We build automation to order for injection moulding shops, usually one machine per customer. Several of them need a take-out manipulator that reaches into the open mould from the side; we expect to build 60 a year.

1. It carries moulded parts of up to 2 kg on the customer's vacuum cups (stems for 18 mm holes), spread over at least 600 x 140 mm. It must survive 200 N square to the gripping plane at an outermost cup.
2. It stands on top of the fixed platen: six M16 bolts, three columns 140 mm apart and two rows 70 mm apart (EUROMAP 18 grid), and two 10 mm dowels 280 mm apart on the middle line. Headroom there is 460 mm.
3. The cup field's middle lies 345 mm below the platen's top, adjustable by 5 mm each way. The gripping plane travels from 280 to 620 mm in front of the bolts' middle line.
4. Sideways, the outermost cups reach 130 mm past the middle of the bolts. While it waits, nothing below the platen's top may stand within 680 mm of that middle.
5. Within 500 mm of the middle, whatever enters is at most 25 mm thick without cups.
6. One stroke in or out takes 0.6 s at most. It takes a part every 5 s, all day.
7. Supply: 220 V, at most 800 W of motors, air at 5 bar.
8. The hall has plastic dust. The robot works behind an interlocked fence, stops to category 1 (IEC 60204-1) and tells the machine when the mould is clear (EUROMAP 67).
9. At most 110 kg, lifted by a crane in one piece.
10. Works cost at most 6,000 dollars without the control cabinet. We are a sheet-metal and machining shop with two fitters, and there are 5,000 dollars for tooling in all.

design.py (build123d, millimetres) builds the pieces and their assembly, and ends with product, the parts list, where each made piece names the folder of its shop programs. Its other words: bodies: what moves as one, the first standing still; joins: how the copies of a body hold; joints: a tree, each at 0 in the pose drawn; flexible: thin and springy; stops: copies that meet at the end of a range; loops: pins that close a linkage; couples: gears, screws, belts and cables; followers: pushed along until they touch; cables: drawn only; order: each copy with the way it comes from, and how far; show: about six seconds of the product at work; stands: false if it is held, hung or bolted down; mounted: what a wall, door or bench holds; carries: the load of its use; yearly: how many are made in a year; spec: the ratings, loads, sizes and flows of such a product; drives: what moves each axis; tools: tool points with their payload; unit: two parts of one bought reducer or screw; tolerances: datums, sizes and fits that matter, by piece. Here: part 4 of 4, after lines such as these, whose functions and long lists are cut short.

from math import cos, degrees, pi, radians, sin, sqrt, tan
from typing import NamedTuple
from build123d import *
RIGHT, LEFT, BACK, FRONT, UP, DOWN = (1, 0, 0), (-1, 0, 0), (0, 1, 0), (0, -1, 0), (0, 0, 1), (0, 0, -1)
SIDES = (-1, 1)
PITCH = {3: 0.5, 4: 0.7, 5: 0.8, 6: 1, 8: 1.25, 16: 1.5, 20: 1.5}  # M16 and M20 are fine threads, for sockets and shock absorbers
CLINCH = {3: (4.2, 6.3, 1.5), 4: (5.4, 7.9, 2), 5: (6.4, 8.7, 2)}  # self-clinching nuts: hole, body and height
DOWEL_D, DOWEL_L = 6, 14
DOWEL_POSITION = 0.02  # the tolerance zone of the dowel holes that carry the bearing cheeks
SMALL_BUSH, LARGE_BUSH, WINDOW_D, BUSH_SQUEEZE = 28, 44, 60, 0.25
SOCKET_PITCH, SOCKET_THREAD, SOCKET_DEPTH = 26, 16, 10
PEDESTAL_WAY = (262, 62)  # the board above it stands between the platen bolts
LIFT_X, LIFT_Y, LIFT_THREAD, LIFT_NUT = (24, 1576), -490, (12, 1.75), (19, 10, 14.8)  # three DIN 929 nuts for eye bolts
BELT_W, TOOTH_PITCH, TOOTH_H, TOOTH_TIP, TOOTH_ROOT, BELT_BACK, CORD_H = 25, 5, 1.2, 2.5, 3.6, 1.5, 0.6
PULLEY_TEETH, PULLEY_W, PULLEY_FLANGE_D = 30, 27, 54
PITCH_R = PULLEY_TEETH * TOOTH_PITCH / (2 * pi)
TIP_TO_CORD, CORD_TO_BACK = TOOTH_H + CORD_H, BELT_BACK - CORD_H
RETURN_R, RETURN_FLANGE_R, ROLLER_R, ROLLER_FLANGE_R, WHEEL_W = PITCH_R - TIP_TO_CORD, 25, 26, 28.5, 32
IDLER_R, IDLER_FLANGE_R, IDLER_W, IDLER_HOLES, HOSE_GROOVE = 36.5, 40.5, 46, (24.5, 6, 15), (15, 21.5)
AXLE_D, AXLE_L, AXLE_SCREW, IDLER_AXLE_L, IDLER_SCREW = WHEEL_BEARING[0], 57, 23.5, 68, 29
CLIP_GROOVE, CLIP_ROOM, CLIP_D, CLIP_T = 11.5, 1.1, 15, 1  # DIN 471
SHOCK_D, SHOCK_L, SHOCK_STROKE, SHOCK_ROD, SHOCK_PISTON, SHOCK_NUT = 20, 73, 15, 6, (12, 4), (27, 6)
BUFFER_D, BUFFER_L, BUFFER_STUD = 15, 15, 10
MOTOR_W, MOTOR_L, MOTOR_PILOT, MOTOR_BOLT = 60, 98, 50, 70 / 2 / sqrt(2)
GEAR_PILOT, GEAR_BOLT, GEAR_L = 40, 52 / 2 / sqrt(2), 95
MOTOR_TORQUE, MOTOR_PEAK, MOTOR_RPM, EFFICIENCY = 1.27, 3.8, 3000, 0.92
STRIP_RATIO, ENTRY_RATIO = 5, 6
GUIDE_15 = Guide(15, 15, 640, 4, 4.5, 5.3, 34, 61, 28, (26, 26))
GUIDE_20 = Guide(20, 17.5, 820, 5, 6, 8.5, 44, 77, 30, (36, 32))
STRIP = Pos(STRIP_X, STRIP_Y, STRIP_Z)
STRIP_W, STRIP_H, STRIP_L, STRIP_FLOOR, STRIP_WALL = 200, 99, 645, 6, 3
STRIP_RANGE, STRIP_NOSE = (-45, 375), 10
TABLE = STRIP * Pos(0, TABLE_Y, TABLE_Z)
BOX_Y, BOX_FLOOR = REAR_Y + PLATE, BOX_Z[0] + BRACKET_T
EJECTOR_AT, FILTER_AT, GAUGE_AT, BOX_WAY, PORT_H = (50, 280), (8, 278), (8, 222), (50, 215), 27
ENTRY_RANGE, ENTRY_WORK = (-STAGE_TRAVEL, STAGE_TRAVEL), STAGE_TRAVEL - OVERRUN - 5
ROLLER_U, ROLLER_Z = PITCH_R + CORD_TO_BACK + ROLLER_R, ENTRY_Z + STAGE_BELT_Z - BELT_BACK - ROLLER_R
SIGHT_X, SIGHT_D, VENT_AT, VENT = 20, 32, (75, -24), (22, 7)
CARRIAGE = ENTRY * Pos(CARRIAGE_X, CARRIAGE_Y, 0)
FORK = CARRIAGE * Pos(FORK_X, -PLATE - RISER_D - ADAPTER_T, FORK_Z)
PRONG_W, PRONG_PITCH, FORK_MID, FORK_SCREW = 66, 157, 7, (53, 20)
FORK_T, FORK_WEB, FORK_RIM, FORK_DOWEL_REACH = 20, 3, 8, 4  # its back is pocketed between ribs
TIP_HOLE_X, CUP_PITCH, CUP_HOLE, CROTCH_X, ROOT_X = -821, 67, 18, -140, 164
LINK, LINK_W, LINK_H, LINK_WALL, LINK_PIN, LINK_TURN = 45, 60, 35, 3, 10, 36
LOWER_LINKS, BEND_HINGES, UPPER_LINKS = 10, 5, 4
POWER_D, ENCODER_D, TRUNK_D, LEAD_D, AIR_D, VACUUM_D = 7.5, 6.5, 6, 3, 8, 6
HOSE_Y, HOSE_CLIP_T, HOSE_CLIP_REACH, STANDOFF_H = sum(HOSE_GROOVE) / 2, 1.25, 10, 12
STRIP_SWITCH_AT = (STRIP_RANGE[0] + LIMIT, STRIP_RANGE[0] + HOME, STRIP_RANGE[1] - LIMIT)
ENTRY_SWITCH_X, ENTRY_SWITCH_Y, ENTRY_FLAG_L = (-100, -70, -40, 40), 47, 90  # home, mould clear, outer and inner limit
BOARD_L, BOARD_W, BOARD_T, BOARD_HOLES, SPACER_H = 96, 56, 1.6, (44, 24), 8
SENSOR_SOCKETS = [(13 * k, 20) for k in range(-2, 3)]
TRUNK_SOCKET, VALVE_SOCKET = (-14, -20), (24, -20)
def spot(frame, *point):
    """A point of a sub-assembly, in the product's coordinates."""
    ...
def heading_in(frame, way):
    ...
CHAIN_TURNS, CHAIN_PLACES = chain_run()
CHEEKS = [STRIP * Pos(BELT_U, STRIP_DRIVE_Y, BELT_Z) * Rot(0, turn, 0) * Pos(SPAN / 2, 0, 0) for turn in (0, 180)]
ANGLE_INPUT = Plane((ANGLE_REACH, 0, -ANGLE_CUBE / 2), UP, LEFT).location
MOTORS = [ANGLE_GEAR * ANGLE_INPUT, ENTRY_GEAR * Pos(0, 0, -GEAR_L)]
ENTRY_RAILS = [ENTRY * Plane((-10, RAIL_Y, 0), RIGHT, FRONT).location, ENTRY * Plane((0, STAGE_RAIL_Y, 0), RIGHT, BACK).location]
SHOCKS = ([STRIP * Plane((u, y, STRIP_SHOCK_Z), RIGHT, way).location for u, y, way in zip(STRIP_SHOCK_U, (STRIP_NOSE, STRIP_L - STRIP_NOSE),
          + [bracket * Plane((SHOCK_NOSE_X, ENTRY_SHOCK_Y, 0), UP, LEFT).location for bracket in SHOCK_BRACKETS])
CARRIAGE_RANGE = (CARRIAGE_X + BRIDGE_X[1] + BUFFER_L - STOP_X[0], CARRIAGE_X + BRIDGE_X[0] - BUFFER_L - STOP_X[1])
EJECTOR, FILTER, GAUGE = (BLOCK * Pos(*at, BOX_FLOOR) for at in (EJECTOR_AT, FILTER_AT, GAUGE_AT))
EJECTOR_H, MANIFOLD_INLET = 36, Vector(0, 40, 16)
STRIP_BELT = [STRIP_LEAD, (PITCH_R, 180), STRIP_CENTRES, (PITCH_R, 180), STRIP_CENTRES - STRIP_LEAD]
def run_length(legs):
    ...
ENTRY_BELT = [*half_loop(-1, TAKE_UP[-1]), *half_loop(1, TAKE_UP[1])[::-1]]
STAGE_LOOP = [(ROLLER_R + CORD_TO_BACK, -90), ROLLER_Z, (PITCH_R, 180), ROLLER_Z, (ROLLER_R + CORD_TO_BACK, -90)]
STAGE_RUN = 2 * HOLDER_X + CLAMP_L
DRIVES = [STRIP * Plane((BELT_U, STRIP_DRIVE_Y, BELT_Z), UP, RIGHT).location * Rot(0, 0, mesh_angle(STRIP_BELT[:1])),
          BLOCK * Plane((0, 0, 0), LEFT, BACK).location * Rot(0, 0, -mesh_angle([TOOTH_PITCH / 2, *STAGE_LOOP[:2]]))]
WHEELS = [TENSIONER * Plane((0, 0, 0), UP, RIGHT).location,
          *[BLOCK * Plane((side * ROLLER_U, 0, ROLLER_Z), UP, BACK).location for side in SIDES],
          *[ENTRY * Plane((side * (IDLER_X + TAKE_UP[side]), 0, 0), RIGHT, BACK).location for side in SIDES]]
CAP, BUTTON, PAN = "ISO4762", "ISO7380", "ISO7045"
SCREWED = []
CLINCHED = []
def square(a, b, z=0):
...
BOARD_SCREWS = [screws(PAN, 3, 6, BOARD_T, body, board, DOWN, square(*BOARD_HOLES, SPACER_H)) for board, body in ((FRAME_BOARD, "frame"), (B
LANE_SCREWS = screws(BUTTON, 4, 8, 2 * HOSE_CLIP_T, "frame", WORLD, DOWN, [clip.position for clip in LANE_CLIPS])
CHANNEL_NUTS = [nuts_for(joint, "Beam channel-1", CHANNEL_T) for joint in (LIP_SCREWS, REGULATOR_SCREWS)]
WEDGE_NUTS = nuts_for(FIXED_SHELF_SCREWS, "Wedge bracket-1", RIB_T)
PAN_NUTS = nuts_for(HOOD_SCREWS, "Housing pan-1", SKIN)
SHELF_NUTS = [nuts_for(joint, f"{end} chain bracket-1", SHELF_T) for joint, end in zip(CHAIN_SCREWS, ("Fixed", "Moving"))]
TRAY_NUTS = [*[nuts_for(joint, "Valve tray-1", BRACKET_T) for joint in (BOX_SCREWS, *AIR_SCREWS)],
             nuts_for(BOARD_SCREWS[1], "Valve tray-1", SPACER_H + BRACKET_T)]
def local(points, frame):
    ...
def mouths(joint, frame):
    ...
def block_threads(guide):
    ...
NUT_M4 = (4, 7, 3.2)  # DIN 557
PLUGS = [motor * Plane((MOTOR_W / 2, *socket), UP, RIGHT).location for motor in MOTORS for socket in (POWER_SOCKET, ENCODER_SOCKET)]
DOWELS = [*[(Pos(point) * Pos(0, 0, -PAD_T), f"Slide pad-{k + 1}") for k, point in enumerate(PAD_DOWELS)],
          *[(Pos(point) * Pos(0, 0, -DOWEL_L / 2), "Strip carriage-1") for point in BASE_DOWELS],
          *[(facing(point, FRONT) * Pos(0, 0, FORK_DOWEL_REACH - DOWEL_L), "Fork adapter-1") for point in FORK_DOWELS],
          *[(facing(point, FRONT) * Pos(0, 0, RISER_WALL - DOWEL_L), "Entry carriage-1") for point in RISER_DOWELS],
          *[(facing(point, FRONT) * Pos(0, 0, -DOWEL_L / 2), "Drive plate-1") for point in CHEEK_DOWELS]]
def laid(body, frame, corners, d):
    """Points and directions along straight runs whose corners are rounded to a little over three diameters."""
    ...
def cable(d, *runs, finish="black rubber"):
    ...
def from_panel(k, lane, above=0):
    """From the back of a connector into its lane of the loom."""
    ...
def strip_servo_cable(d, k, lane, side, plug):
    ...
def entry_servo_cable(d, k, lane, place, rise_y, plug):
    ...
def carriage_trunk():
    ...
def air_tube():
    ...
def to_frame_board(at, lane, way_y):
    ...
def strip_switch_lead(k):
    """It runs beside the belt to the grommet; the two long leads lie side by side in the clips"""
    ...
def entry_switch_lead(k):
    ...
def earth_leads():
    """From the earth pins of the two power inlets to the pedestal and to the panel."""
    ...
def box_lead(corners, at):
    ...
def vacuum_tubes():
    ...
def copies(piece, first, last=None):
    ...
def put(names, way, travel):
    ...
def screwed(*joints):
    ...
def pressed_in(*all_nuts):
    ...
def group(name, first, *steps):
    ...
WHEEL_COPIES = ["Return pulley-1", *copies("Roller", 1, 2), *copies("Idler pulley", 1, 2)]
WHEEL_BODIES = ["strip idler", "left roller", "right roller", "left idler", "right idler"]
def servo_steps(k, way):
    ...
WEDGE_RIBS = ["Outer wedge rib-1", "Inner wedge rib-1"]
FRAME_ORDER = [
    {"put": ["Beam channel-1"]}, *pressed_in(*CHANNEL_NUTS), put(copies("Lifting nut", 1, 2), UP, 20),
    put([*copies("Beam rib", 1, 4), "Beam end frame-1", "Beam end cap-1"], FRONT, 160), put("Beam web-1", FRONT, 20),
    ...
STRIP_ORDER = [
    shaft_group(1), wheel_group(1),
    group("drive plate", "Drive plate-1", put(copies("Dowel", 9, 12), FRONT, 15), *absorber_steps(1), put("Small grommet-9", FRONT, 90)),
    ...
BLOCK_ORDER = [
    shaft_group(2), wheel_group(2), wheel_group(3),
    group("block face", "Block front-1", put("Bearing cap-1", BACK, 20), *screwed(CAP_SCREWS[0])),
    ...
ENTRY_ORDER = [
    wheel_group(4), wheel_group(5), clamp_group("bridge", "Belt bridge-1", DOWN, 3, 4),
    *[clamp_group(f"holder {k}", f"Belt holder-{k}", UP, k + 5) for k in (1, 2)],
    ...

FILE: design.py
SUPPLY_ORDER = [
    group("tray", "Valve tray-1", *pressed_in(*TRAY_NUTS)), put("@tray", UP, 120), *screwed(TRAY_SCREWS),
    put("Small grommet-4", UP, 80), put("Small grommet-5", BACK, 30), put(copies("Board spacer", 5, 8), UP, 20),
    put(["Vacuum ejector-1", "Vacuum filter-1", "Vacuum switch-1"], UP, 70), *screwed(*AIR_SCREWS), put("Vacuum valve-1", UP, 40), *screwed(VALVE_SCREWS),
    group("moving shelf", "Moving chain bracket-1", *pressed_in(SHELF_NUTS[1])), put("@moving shelf", LEFT, 30), *screwed(MOVING_SHELF_SCREWS),
    put("Chain fixed end-1", DOWN, 50), put("Chain moving end-1", DOWN, 50), *screwed(*CHAIN_SCREWS), put(copies("Cable clamp", 1, 2), FRONT, 50),
    *[{"put": [link], "in_place": "opened"} for link in copies("Chain link", 1, len(CHAIN_TURNS))]]  # the cheeks spring over the pins
# Servos, boards and covers go on last, so each comes off the whole robot; the cables are laid before the covers.
SERVICE_ORDER = [
    *servo_steps(1, FRONT), *servo_steps(2, BACK), put("Junction board-1", FRONT, 130), *screwed(BOARD_SCREWS[0]),
    {"put": ["Junction board-2"], "path": [(0, 0, 35), (0, 15, 0), (0, 0, 40)]}, put(BOARD_SCREWS[1].names, UP, 70),
    put("Valve hood-1", UP, 70), *screwed(BOX_SCREWS), put("Window plug-1", LEFT, 15), put("Window plug-2", RIGHT, 15),
    group("pan", "Housing pan-1", *pressed_in(PAN_NUTS)), put("@pan", FRONT, 240), *screwed(PAN_SCREWS), put("Housing hood-1", UP, 110), *screwed(HOOD_SCREWS),
    put("Sight plug-1", FRONT, 15), put("Strip cover-1", BACK, STRIP_L + 40), *screwed(COVER_FRONT_SCREWS, COVER_TAIL_SCREWS),
    put("Beam cover-1", FRONT, 40), *screwed(COVER_SCREWS, LIP_SCREWS), put("Pedestal cover-1", FRONT, 20), *screwed(HATCH_SCREWS)]


# ---- Motion
def hinge(name, on, frame, sense=1):
    return {"name": name, "type": "hinge", "on": on, "moves": name, "at": frame.position, "axis": heading_in(frame, UP) * sense}


def absorber_slide(k, on):
    return {"name": f"absorber {k}", "type": "slide", "on": on, "moves": f"absorber {k}", "at": SHOCKS[k - 1].position,
            "axis": heading_in(SHOCKS[k - 1], DOWN), "range": (0, SHOCK_STROKE)}


def chain_hinge(k):
    """A link folds one way only, with a degree of play at each stop."""
    fold = LINK_TURN - CHAIN_TURNS[k] if k else 0  # the fixed end locks the first
    return {"name": f"link {k + 1}", "type": "hinge", "on": f"link {k}" if k else "frame", "moves": f"link {k + 1}", "at": CHAIN_PLACES[k].position,
            "axis": LEFT, "range": [-CHAIN_TURNS[k] - 1, fold + 1], "limp": k > 0}


def stripping(start, end, seconds):
    """The strip slide goes from one station to another; at each, two links' length on, the chain's bend has rolled one link further."""
    steps, way = [], 1 if end > start else -1
    for station in range(start + way, end + way, way):
        folding, turn = LOWER_LINKS + 1 - max(station, station - way), LINK_TURN * (way > 0)
        steps.append({"move": {"strip": 2 * LINK * station, f"link {folding}": turn, f"link {folding + BEND_HINGES}": -turn},
                      "seconds": seconds / abs(end - start), "steady": True})
    return steps


def drive(joint, k, ratio):
    newtons = ratio * EFFICIENCY * 1000 / PITCH_R
    return {"joint": joint, "by": [f"Servo-{k}", f"Servo rotor-{k}"], "rated": int(MOTOR_TORQUE * newtons), "peak": int(MOTOR_PEAK * newtons),
            "speed": MOTOR_RPM / 60 / ratio * PULLEY_TEETH * TOOTH_PITCH, "brake": False}


def fasteners_on(body):
    return [name for joint in (*SCREWED, *CLINCHED) if joint.body == body for name in joint.names]


def shaft_copies(k):
    return [f"Drive shaft-{k}", f"Drive pulley-{k}", *[name for piece in ("Pulley flange", "Key", "Drive bearing inner") for name in copies(piece, 2 * k - 1, 2 * k)]]


# ---- Pieces
def made(names, material, finish):
    return {name: {"folder": name.lower().replace(" ", "_"), "material": material, "finish": finish} for name in names}


def bought(name, material, finish, grams, threads=()):
    return {"bought": name, "material": material, "finish": finish, "grams": grams, **({"threads": threads} if threads else {})}


def threads_at(points, way, d, depth, male=False):
    return [{"male": male, "d": d, "pitch": PITCH[d], "from": point, "to": Vector(point) + Vector(way) * depth} for point in points]


YELLOW, GREY, SILVER, BLACK = "#f4dc14 paint", "#969bb0 paint", "anodised aluminium", "black plastic"
STEEL, MACHINED, EXTRUDED, FOLDED = "mild steel S235", "aluminium 6061-T6", "aluminium 6063-T6", "aluminium 5052-H32"
SERVO = "AC servo motor 400 W, 220 V, 1.27 N m, 3000 rpm, 17-bit absolute encoder, 60 frame"
STRIP_GEARBOX, ENTRY_GEARBOX = "right-angle planetary gearbox 5:1, 60 frame, clamp hubs 14", "planetary gearbox 6:1, 60 frame, clamp hub and shaft 14"
BELT = "timing belt 25 AT5, polyurethane with high-flex steel cords"  # these bear a backward bend round 50
CHAIN = "cable chain, pitch 45, inside 47 x 29, R70"
STAGE_BELT = f"{BELT}, {STAGE_RUN - 2 * ROLLER_U + run_length(STAGE_LOOP):.0f} long"
ABSORBER = "hydraulic shock absorber M20 x 1.5 with return spring and solid stop, stroke 15, 58 J"
GEAR_THREADS = threads_at(square(GEAR_BOLT, GEAR_BOLT), DOWN, 5, 12)
SOCKET_THREADS = threads_at([(0, 0, 0)], DOWN, SOCKET_THREAD, SOCKET_DEPTH, True)
AXES = [drive("strip", 1, STRIP_RATIO), drive("entry", 2, ENTRY_RATIO)]
PULLEY_RATIO = 360 / (PULLEY_TEETH * TOOTH_PITCH)
ABSORBERS = {1: ("frame", "Strip carriage-1"), 2: ("frame", "Strip carriage-1"), 3: ("stage", "Block bulkhead-1"), 4: ("stage", "Block bulkhead-1")}

product = {
    "name": "Side-entry take-out robot",
    "yearly": 60,
    "pieces": {
        **made(["Beam channel", "Beam web", "Beam rib", "Beam end cap", "Beam end frame", "Foot bar", "Pedestal back", "Pedestal end", "Pedestal slope",
                "Mounting flange", "Wedge bracket", "Wedge floor", "Outer wedge rib", "Inner wedge rib", "Slide pad"], STEEL, YELLOW),
        **made(["Valve tray"], "steel DC01", YELLOW),
        **made(["Strip flag", "Entry flag"], "steel DC01", "zinc steel"),
        **made(["Beam cover", "Pedestal cover", "Valve hood", "Fixed chain bracket", "Moving chain bracket"], FOLDED, YELLOW),
        **made(["Housing hood", "Housing pan"], FOLDED, GREY),
        **made(["Strip cover", "Block lid"], FOLDED, SILVER),
        **made(["Strip body", "Entry body", "Riser"], EXTRUDED, SILVER),
        **made(["Left end block", "Right end block"], MACHINED, GREY),
        **made(["Beam end plate", "Drive plate", "Tail plate", "Bearing cheek", "Tension block", "Strip carriage", "Belt clamp", "Drive pulley", "Pulley flange",
                "Roller", "Idler pulley", "Spacer post", "Block base", "Block front", "Block bulkhead", "Left block side", "Right block side", "Block rear", "Entry end plate",
                "Stop block", "Entry carriage", "Belt bridge", "Belt anchor", "Fork adapter", "Return pulley", "Coupling lantern", "Belt saddle", "Belt holder",
                "Absorber bracket"], MACHINED, SILVER),
        **made(["Bearing cap", "Connector panel"], MACHINED, "black anodised"),
        **made(["Fork"], "aluminium 7075-T6", "black anodised"),  # ribbed, it gives 1 mm for 19 N across it at the tool point
        **made(["Drive shaft", "Idler axle", "Return axle", "Roller axle"], "steel C45", "blackened steel"),
        **made(["Junction board"], "FR4", "green plastic"),
        "Strip belt": bought(f"{BELT}, {run_length(STRIP_BELT):.0f} long", "TPU", "black rubber", 125),
        "Entry belt": bought(f"{BELT}, {run_length(ENTRY_BELT):.0f} long", "TPU", "black rubber", 185),
        "Stage belt": bought(STAGE_BELT, "TPU", "white plastic", 80),
        "Stage belt loop": bought(STAGE_BELT, "TPU", "white plastic", 30),
        "Strip rail": bought("linear ball guide, size 15", "bearing steel 100Cr6", "steel", 930),
        "Strip guide block": bought("linear ball guide, size 15", "bearing steel 100Cr6", "steel", 180, threads_at(*block_threads(GUIDE_15))),
        "Entry rail": bought("linear ball guide, size 20", "bearing steel 100Cr6", "blackened steel", 1810),
        "Entry guide block": bought("linear ball guide, size 20", "bearing steel 100Cr6", "blackened steel", 300, threads_at(*block_threads(GUIDE_20))),
        "Servo": bought(SERVO, MACHINED, "black paint", 1050),
        "Servo rotor": bought(SERVO, "steel C45", "steel", 300),
        "Servo plug": bought("latching servo plug, keyed, IP65", "PA6", BLACK, 12),
        "Strip gearhead": bought(STRIP_GEARBOX, MACHINED, SILVER, 1200,
                                 GEAR_THREADS + threads_at([spot(ANGLE_INPUT, *point) for point in square(MOTOR_BOLT, MOTOR_BOLT)], LEFT, 5, 12)),
        "Strip gearhead input": bought(STRIP_GEARBOX, "steel C45", "steel", 200),
        "Strip gearhead output": bought(STRIP_GEARBOX, "steel C45", "steel", 155),
        "Entry gearhead": bought(ENTRY_GEARBOX, MACHINED, SILVER, 650, GEAR_THREADS + threads_at(square(MOTOR_BOLT, MOTOR_BOLT, -GEAR_L), UP, 5, 12)),
        "Entry gearhead input": bought(ENTRY_GEARBOX, "steel C45", "steel", 200),
        "Entry gearhead output": bought(ENTRY_GEARBOX, "steel C45", "steel", 200),
        "Coupling": bought("backlash-free jaw coupling 40 x 66, clamp hubs, bores 14", MACHINED, SILVER, 150),
        "Drive bearing inner": {"bought": "BEARING 6002"},
        "Drive bearing outer": {"bought": "BEARING 6002"},
        "Wheel bearing inner": {"bought": "BEARING 6001"},
        "Wheel bearing outer": {"bought": "BEARING 6001"},
        "Snap ring": {**bought(f"circlip DIN 471 {AXLE_D} x {CLIP_T}", "spring steel", "blackened steel", 0.5), "flexible": True},
        "Key": bought("parallel key DIN 6885 A 5 x 5 x 22", "steel C45", "steel", 4),
        "Buffer": bought("rubber buffer 15 x 15 with stud M4 x 10", "rubber NR", "black rubber", 5, threads_at([(0, 0, 0)], DOWN, 4, BUFFER_STUD, True)),
        "Shock absorber": bought(ABSORBER, "steel C45", "blackened steel", 135, threads_at([(0, 0, 0)], DOWN, SHOCK_D, SHOCK_L, True)),
        "Absorber rod": bought(ABSORBER, "steel C45", "chrome", 10),
        "Absorber nut": bought("lock nut M20 x 1.5, 27 across flats", STEEL, "zinc steel", 15, threads_at([(0, 0, 0)], UP, SHOCK_D, SHOCK_NUT[1])),
        "Chain fixed end": bought(CHAIN, "PA6-GF30", BLACK, 21),
        "Chain link": bought(CHAIN, "PA6-GF30", BLACK, 34),
        "Chain moving end": bought(CHAIN, "PA6-GF30", BLACK, 21),
        "Cable clamp": bought("slit rubber strain-relief insert for four cables", "rubber EPDM", "black rubber", 6),
        "Board spacer": bought("hexagon spacer M3 x 8, male and female", "brass C360", "brass", 2,
                               threads_at([(0, 0, 0)], DOWN, 3, 4, True) + threads_at([(0, 0, SPACER_H)], DOWN, 3, 6)),
        "Proximity switch": bought("flat inductive proximity sensor, 24 V 10 mA, PNP, range 4 mm", "PBT-GF30", BLACK, 10),
        "Base connector": bought("power inlet M12 S-coded, 3 poles and earth, 630 V 12 A, metal shell", "brass C360", "nickel", 25, SOCKET_THREADS),
        "Encoder connector": bought("panel connector M12 A-coded, 8 poles, shielded, metal shell", "brass C360", "nickel", 20, SOCKET_THREADS),
        "Signal connector": bought("panel connector M12 A-coded, 12 poles, metal shell", "brass C360", "nickel", 20, SOCKET_THREADS),
        "Earth lug": bought("ring terminal M4", "copper", "tin", 2),
        "Toothed washer": bought("toothed lock washer DIN 6798 M4", "spring steel", "zinc steel", 0.15),
        "Large grommet": bought(f"slit push-in rubber grommet for a hole of {LARGE_BUSH}", "rubber EPDM", "black rubber", 3),
        "Small grommet": bought(f"slit push-in rubber grommet for a hole of {SMALL_BUSH}", "rubber EPDM", "black rubber", 1),
        "Window plug": bought(f"rubber blanking plug for a hole of {WINDOW_D}", "rubber EPDM", "black rubber", 24),
        "Sight plug": bought(f"rubber blanking plug for a hole of {SIGHT_D}", "rubber EPDM", "black rubber", 7),
        "Air regulator": bought("air regulator with gauge and bracket, 10 bar, push-in 8", "aluminium A380", "light grey paint", 220),
        "Vacuum ejector": bought("vacuum ejector, -88 kPa at 5 bar", "PBT-GF30", "light grey plastic", 45, threads_at(*mouths(VALVE_SCREWS, EJECTOR), 3, 6.8)),
        "Vacuum valve": bought("solenoid valve 3/2, 24 V 1 W", "PBT-GF30", BLACK, 30),
        "Vacuum filter": bought("in-line vacuum filter, push-in 6", "PC", "white plastic", 25),
        "Vacuum switch": bought("in-line vacuum sensor, 24 V 20 mA, PNP, set to -73 kPa", "PBT-GF30", "light grey plastic", 35),
        "Vacuum manifold": bought("push-in manifold, 1 x 6 to 4 x 4, self-sealing", "PBT-GF30", BLACK, 35),
        "Hose clip": bought("P-clip for a tube of 6", "PA6", BLACK, 1),
        "Clip spacer": bought("hexagon spacer M4 x 12, male and female", "brass C360", "brass", 4,
                              threads_at([(0, 0, 0)], DOWN, 4, 8, True) + threads_at([(0, 0, STANDOFF_H)], DOWN, 4, 8)),
        "Dowel": {"bought": f"ISO2338 {DOWEL_D}x{DOWEL_L}", "finish": "blackened steel"},
        "Slot nut M4": bought("square nut DIN 557 M4", STEEL, "zinc steel", 1, threads_at([(0, 0, 0)], DOWN, NUT_M4[0], NUT_M4[2])),
        "Lifting nut": bought("hexagon weld nut DIN 929 M12", STEEL, YELLOW, 14,
                              [{"male": False, "d": LIFT_THREAD[0], "pitch": LIFT_THREAD[1], "from": (0, 0, 0), "to": (0, 0, LIFT_NUT[1])}]),
        "Washer M6": {"bought": "ISO7089 M6"},
        **{f"Clinch nut M{d}": {"bought": f"CLINCH M{d}"} for d in CLINCH},
        **{joint.piece: {"bought": f"{joint.standard} M{joint.d}x{joint.length}", "finish": "blackened steel" if joint.standard == CAP or joint is FORK_SCREWS else "zinc steel"}
           for joint in SCREWED},
    },
    "bodies": {
        "frame": ["Beam channel-1"],
        "strip": ["Strip carriage-1", "Belt anchor-1", *copies("Strip guide block", 1, 4), *copies("Belt clamp", 1, 2), "Strip flag-1", *copies("Dowel", 3, 4),
                  "Block base-1", "Block front-1", "Block bulkhead-1", "Left block side-1", "Right block side-1", "Block rear-1", "Block lid-1", *copies("Bearing cap", 1, 2),
                  *copies("Spacer post", 1, 4), "Coupling lantern-1", *copies("Window plug", 1, 2), *copies("Drive bearing outer", 3, 4), *copies("Roller axle", 1, 2),
                  *copies("Wheel bearing inner", 3, 6), *copies("Snap ring", 3, 6), "Entry gearhead-1", "Servo-2", *copies("Servo plug", 3, 4),
                  "Valve tray-1", "Valve hood-1", "Junction board-2", *copies("Board spacer", 5, 8), *copies("Small grommet", 4, 6),
                  "Vacuum ejector-1", "Vacuum valve-1", "Vacuum filter-1", "Vacuum switch-1", "Moving chain bracket-1", "Chain moving end-1", "Cable clamp-2",
                  *copies("Entry guide block", 3, 4), "Belt saddle-1", "Belt clamp-5", "Stage belt loop-1", "Clip spacer-1", "Hose clip-1",
                  *copies("Proximity switch", 4, 7), *fasteners_on("strip")],
        "stage": ["Entry body-1", *copies("Entry rail", 1, 2), "Left end block-1", "Right end block-1", "Sight plug-1", *copies("Entry end plate", 1, 2),
                  *copies("Idler axle", 1, 2), *copies("Wheel bearing inner", 7, 10), *copies("Snap ring", 7, 10), "Entry belt-1", "Stage belt-1",
                  *copies("Belt holder", 1, 2), *copies("Belt clamp", 6, 7), *copies("Absorber bracket", 1, 2), *copies("Shock absorber", 3, 4),
                  *copies("Absorber nut", 3, 4), *copies("Stop block", 1, 2), *copies("Buffer", 1, 2), *copies("Entry flag", 1, 2),
                  *copies("Slot nut M4", 1, 8), *fasteners_on("stage")],
        "fork": ["Entry carriage-1", *copies("Entry guide block", 1, 2), "Belt bridge-1", *copies("Belt clamp", 3, 4), "Hose clip-2", "Riser-1",
                 *copies("Washer M6", 1, 4), "Fork adapter-1", *copies("Dowel", 5, 8), "Vacuum manifold-1", "Fork-1", *fasteners_on("fork")],
        **{f"absorber {k}": [f"Absorber rod-{k}"] for k in ABSORBERS},
        "strip pulley": [*shaft_copies(1), "Strip gearhead output-1"],
        "strip rotor": ["Servo rotor-1", "Strip gearhead input-1"],
        "entry pulley": [*shaft_copies(2), "Coupling-1", "Entry gearhead output-1"],
        "entry rotor": ["Servo rotor-2", "Entry gearhead input-1"],
        **{body: [wheel, *copies("Wheel bearing outer", 2 * k + 1, 2 * k + 2)] for k, (body, wheel) in enumerate(zip(WHEEL_BODIES, WHEEL_COPIES))},
        **{f"link {k + 1}": [f"Chain link-{k + 1}"] for k in range(len(CHAIN_TURNS))},
    },
    "joins": [
        # MAG fillet, corner and plug welds, dressed flush where a cover or plate lies on them
        *[[name, "Beam channel-1", "weld"] for name in [*copies("Beam rib", 1, 4), "Beam end frame-1", "Beam end cap-1", "Beam web-1", "Pedestal end-1",
                                                        "Pedestal back-1", *copies("Foot bar", 1, 2), *copies("Slide pad", 1, 2), *copies("Lifting nut", 1, 2)]],
        *[[name, "Beam web-1", "weld"] for name in (*copies("Beam rib", 1, 4), "Beam end frame-1", "Beam end cap-1", "Pedestal end-1", "Pedestal slope-1",
                                                    *copies("Foot bar", 1, 2), "Mounting flange-1", "Wedge bracket-1", "Wedge floor-1")],
        ["Foot bar-1", "Pedestal end-1", "weld"], ["Foot bar-2", "Pedestal back-1", "weld"], ["Foot bar-2", "Pedestal slope-1", "weld"],
        *[[name, "Pedestal back-1", "weld"] for name in ("Pedestal end-1", "Pedestal slope-1", "Mounting flange-1")],
        *[[name, "Mounting flange-1", "weld"] for name in ("Pedestal end-1", "Pedestal slope-1")],
        *[[name, "Wedge bracket-1", "weld"] for name in ("Wedge floor-1", *WEDGE_RIBS, *copies("Slide pad", 1, 2))], ["Lifting nut-3", "Wedge floor-1", "weld"],
        *[[f"{piece}-{k + 1}", f"Drive shaft-{k // 2 + 1}", "press"] for piece in ("Drive bearing inner", "Pulley flange") for k in range(4)],
        *[[f"Drive pulley-{k}", f"Drive shaft-{k}", "press"] for k in (1, 2)], ["Coupling lantern-1", "Block bulkhead-1", "press"],
        *[[f"Wheel bearing outer-{k + 1}", WHEEL_COPIES[k // 2], "press"] for k in range(10)],
        ["Strip gearhead input-1", "Servo rotor-1", "clamp"], ["Entry gearhead input-1", "Servo rotor-2", "clamp"],
        ["Coupling-1", "Drive shaft-2", "clamp"], ["Coupling-1", "Entry gearhead output-1", "clamp"],
        *[[f"Servo plug-{k + 1}", f"Servo-{k // 2 + 1}", "snap"] for k in range(4)],
        # The dowels are m6 in holes reamed H7; both have the nominal size here
        *[[f"Dowel-{k + 1}", host, "press"] for k, (_, host) in enumerate(DOWELS)],
        *[[f"Large grommet-{k + 1}", host, "press"] for k, host in enumerate((*copies("Beam rib", 1, 3), "Beam channel-1", "Beam web-1"))],
        *[[f"Small grommet-{k + 1}", host, "press"]
          for k, host in enumerate((*["Beam channel-1"] * 3, *["Valve tray-1"] * 2, "Block lid-1", *["Strip body-1"] * 2, "Drive plate-1"))],
        ["Cable clamp-1", "Chain fixed end-1", "press"], ["Cable clamp-2", "Chain moving end-1", "press"],
        ["Window plug-1", "Left block side-1", "press"], ["Window plug-2", "Right block side-1", "press"], ["Sight plug-1", "Right end block-1", "press"],
        *[[nut, nuts.host, "press"] for nuts in CLINCHED for nut in nuts.names],  # the sheet flows into a groove of the shank
    ],

    "joints": [
        {"name": "strip", "type": "slide", "on": "frame", "moves": "strip", "at": TABLE.position, "axis": BACK, "range": STRIP_RANGE},
        {"name": "entry", "type": "slide", "on": "strip", "moves": "stage", "at": ENTRY_RAILS[1].position, "axis": LEFT, "range": ENTRY_RANGE},
        {"name": "carriage", "type": "slide", "on": "stage", "moves": "fork", "at": CARRIAGE.position, "axis": LEFT, "range": CARRIAGE_RANGE},
        *[absorber_slide(k, on) for k, (on, _) in ABSORBERS.items()],
        hinge("strip pulley", "frame", DRIVES[0], -1), hinge("strip rotor", "frame", MOTORS[0]),
        hinge("entry pulley", "strip", DRIVES[1]), hinge("entry rotor", "strip", MOTORS[1], -1),
        *[hinge(body, on, wheel, -1) for body, on, wheel in zip(WHEEL_BODIES, ("frame", "strip", "strip", "stage", "stage"), WHEELS)],
        *[chain_hinge(k) for k in range(len(CHAIN_TURNS))],
    ],
    # The chain's runs lie straight on the links' own stops, and only its bend rolls.
    "loops": [{"between": [f"link {len(CHAIN_TURNS)}", "strip"], "at": CHAIN_PLACES[-1].position, "axis": RIGHT}],
    "stops": [*[{"joint": "strip", "at": at, "between": ["Strip carriage-1", f"Shock absorber-{k + 1}"]} for k, at in enumerate(STRIP_RANGE)],
              *[{"joint": "entry", "at": at, "between": ["Block bulkhead-1", f"Shock absorber-{k + 3}"]} for k, at in enumerate(ENTRY_RANGE)],
              *[{"joint": "link 1", "at": side, "between": ["Chain link-1", "Chain fixed end-1"]} for side in SIDES]],
    "followers": [{"joint": f"absorber {k}", "between": [f"Absorber rod-{k}", striker], "toward": -1} for k, (_, striker) in ABSORBERS.items()],
    "couples": [
        {"follows": "strip pulley", "drive": "strip", "ratio": PULLEY_RATIO, "between": ["Drive pulley-1", "Belt clamp-1"], "belt": "Strip belt-1"},
        {"follows": "strip rotor", "drive": "strip pulley", "ratio": STRIP_RATIO, "between": ["Strip gearhead input-1", "Strip gearhead output-1"], "unit": True},
        {"follows": "strip idler", "drive": "strip pulley", "ratio": 1, "between": ["Return pulley-1", "Drive pulley-1"], "belt": "Strip belt-1"},
        {"follows": "entry pulley", "drive": "entry", "ratio": PULLEY_RATIO, "between": ["Drive pulley-2", "Stage belt-1"], "belt": "Stage belt loop-1"},
        {"follows": "entry rotor", "drive": "entry pulley", "ratio": ENTRY_RATIO, "between": ["Entry gearhead input-1", "Entry gearhead output-1"], "unit": True},
        *[{"follows": body, "drive": "entry", "ratio": degrees(1 / ROLLER_R), "between": [wheel, "Stage belt-1"], "friction": True}
          for body, wheel in zip(WHEEL_BODIES[1:3], WHEEL_COPIES[1:3])],
        # The saddle holds the entry belt's lower run still, so the upper run takes the carriage as far along the slide as the slide goes.
        {"follows": "carriage", "drive": "entry", "ratio": 1, "between": ["Belt clamp-3", "Belt clamp-5"], "belt": "Entry belt-1"},
        {"follows": "left idler", "drive": "carriage", "ratio": degrees(1 / (IDLER_R + TIP_TO_CORD)), "between": ["Idler pulley-1", "Belt clamp-3"], "belt": "Entry belt-1"},
        {"follows": "right idler", "drive": "left idler", "ratio": 1, "between": ["Idler pulley-2", "Idler pulley-1"], "belt": "Entry belt-1"},
    ],
    # With the payload, strip takes 250 N at 5 m/s2. Entry is rated at the slide, where the fork's 2.5 m/s and 20 m/s2 are halved:
    # it takes 600 N, which is 210 N r.m.s. over a cycle of 4 s.
    "drives": AXES,
    "tools": [{"on": "Fork-1", "at": spot(FORK, TIP_HOLE_X + 2 * CUP_PITCH, -FORK_T, FORK_MID - PRONG_PITCH / 2), "payload_kg": 2}],
    # The cabinet stands apart; each of its six cables ends at a screw-locked connector of its own, whose shell carries the screen:
    #   220 V, 2.8 A rated and 8.4 A peak from each of two servo drives: Base connector-1 and -2, 4 x 0.75 mm2 to Servo-1 and, through the chain, Servo-2.
    #     Each drive trips on overload; both axes are level, so neither servo has a brake.
    #   5 V, 0.15 A and the backup cell from each drive: Encoder connector-1 and -2, three shielded pairs to each servo.
    #   24 V, 0.5 A from the I/O supply, fused at 0.3 A on each junction board: Signal connector-1 and -2,
    #     trunks 8 x 0.25 mm2 to Junction board-1 and, through the chain, Junction board-2.
    #     Junction board-1 takes Proximity switch-1 to -3 (strip limit, home, limit) to three inputs; its other sockets are spare.
    #     Junction board-2 takes Proximity switch-4 to -7 (entry home, mould clear, two limits) and Vacuum switch-1 to five inputs, and one output to Vacuum valve-1.
    #   Protective earth: 1.5 mm2 to lugs on bare spots in the pedestal and on the connector panel, and in each power cable to its servo.
    #   Air, 5 bar, filtered and drained at the cabinet: regulator, 8 mm tube through the chain, valve and ejector; then filter, vacuum switch and 6 mm hose to the manifold.
    # Emergency stop, gate contacts and limit switches give a stop of category 1 (IEC 60204-1): the drives brake at peak torque, the fork within
    # 100 mm and the strip slide within 60; after 0.2 s the safety relay takes the torque off and the drives short the windings (dynamic brake),
    # as they do when the mains fail. The vacuum stays on. The mould may close only while the mould-clear switch is covered (EUROMAP 67).
    "cables": [
        strip_servo_cable(POWER_D, 0, (-1, -1), -1, PLUGS[0]), strip_servo_cable(ENCODER_D, 2, (0, 0), 1, PLUGS[1]),
        entry_servo_cable(POWER_D, 1, (-1, 0), 1, -197, PLUGS[2]), entry_servo_cable(ENCODER_D, 3, (-1, 1), 0, -187, PLUGS[3]),
        carriage_trunk(), air_tube(), *vacuum_tubes(),
        cable(TRUNK_D, laid("frame", WORLD, [*from_panel(4, (1.5, 1)), *to_frame_board(TRUNK_SOCKET, (1.5, 1), PEDESTAL_WAY[1] + 3)], TRUNK_D)),
        *[strip_switch_lead(k) for k in range(len(STRIP_SWITCH_AT))], *[entry_switch_lead(k) for k in range(len(ENTRY_SWITCH_X))],
        box_lead([(EJECTOR_AT[0] + u, EJECTOR_AT[1] - y, BOX_FLOOR + EJECTOR_H + 7) for u, y in ((0, 22), (0, 40), (14, 60), (14, 105))], VALVE_SOCKET),
        box_lead([(GAUGE_AT[0] + u, GAUGE_AT[1], BOX_FLOOR + 34) for u in (11, 33)], SENSOR_SOCKETS[4]),
        *earth_leads(),
    ],
    "order": [*FRAME_ORDER, *STRIP_ORDER, *BLOCK_ORDER, *ENTRY_ORDER, *SUPPLY_ORDER, *SERVICE_ORDER],
    # One cycle: wait clear of the mould, enter, advance and grip, strip the part, withdraw, carry it out and let go.
    "show": [
        {"move": {"entry": -ENTRY_WORK}, "seconds": 0.6}, *stripping(0, 3, 0.75), {"move": {"entry": ENTRY_WORK}, "seconds": 0.9},
        *stripping(3, 2, 0.4), {"move": {"entry": ENTRY_WORK}, "seconds": 0.3}, *stripping(2, 3, 0.4),
        {"move": {"entry": -ENTRY_WORK}, "seconds": 0.9}, *stripping(3, 0, 0.75), {"move": {"entry": -ENTRY_WORK}, "seconds": 0.3},
        {"move": {"entry": 0}, "seconds": 0.6},
    ],
    # The payload's weight, with the flange above the beam and with the flange standing on top of the platen
    "carries": [{"on": ["Fork-1"], "newtons": 20, "way": way} for way in (DOWN, UP)],
    # Each piece's dowel holes are reamed in one set-up and gauged as a pattern
    "tolerances": {name: {"features": [{"at": point, "d": DOWEL_D, "size": "H7", "position": DOWEL_POSITION} for point in points]}
                   for name, points in (("Drive plate", local(CHEEK_DOWELS, STRIP)), ("Bearing cheek", local(CHEEK_DOWELS[:2], CHEEKS[0])))},
    "stands": False,
    "mounted": ["Mounting flange-1"],
    "spec": {"grams": 97000, "volts": 220, "watts": 800,
             "loads": [*[{"joint": axis["joint"], "newtons": axis["peak"]} for axis in AXES],
                       {"on": "Fork-1", "newtons": 200, "way": BACK, "at": spot(FORK, TIP_HOLE_X + CUP_HOLE, -FORK_T, FORK_MID + PRONG_PITCH / 2)}]},
}
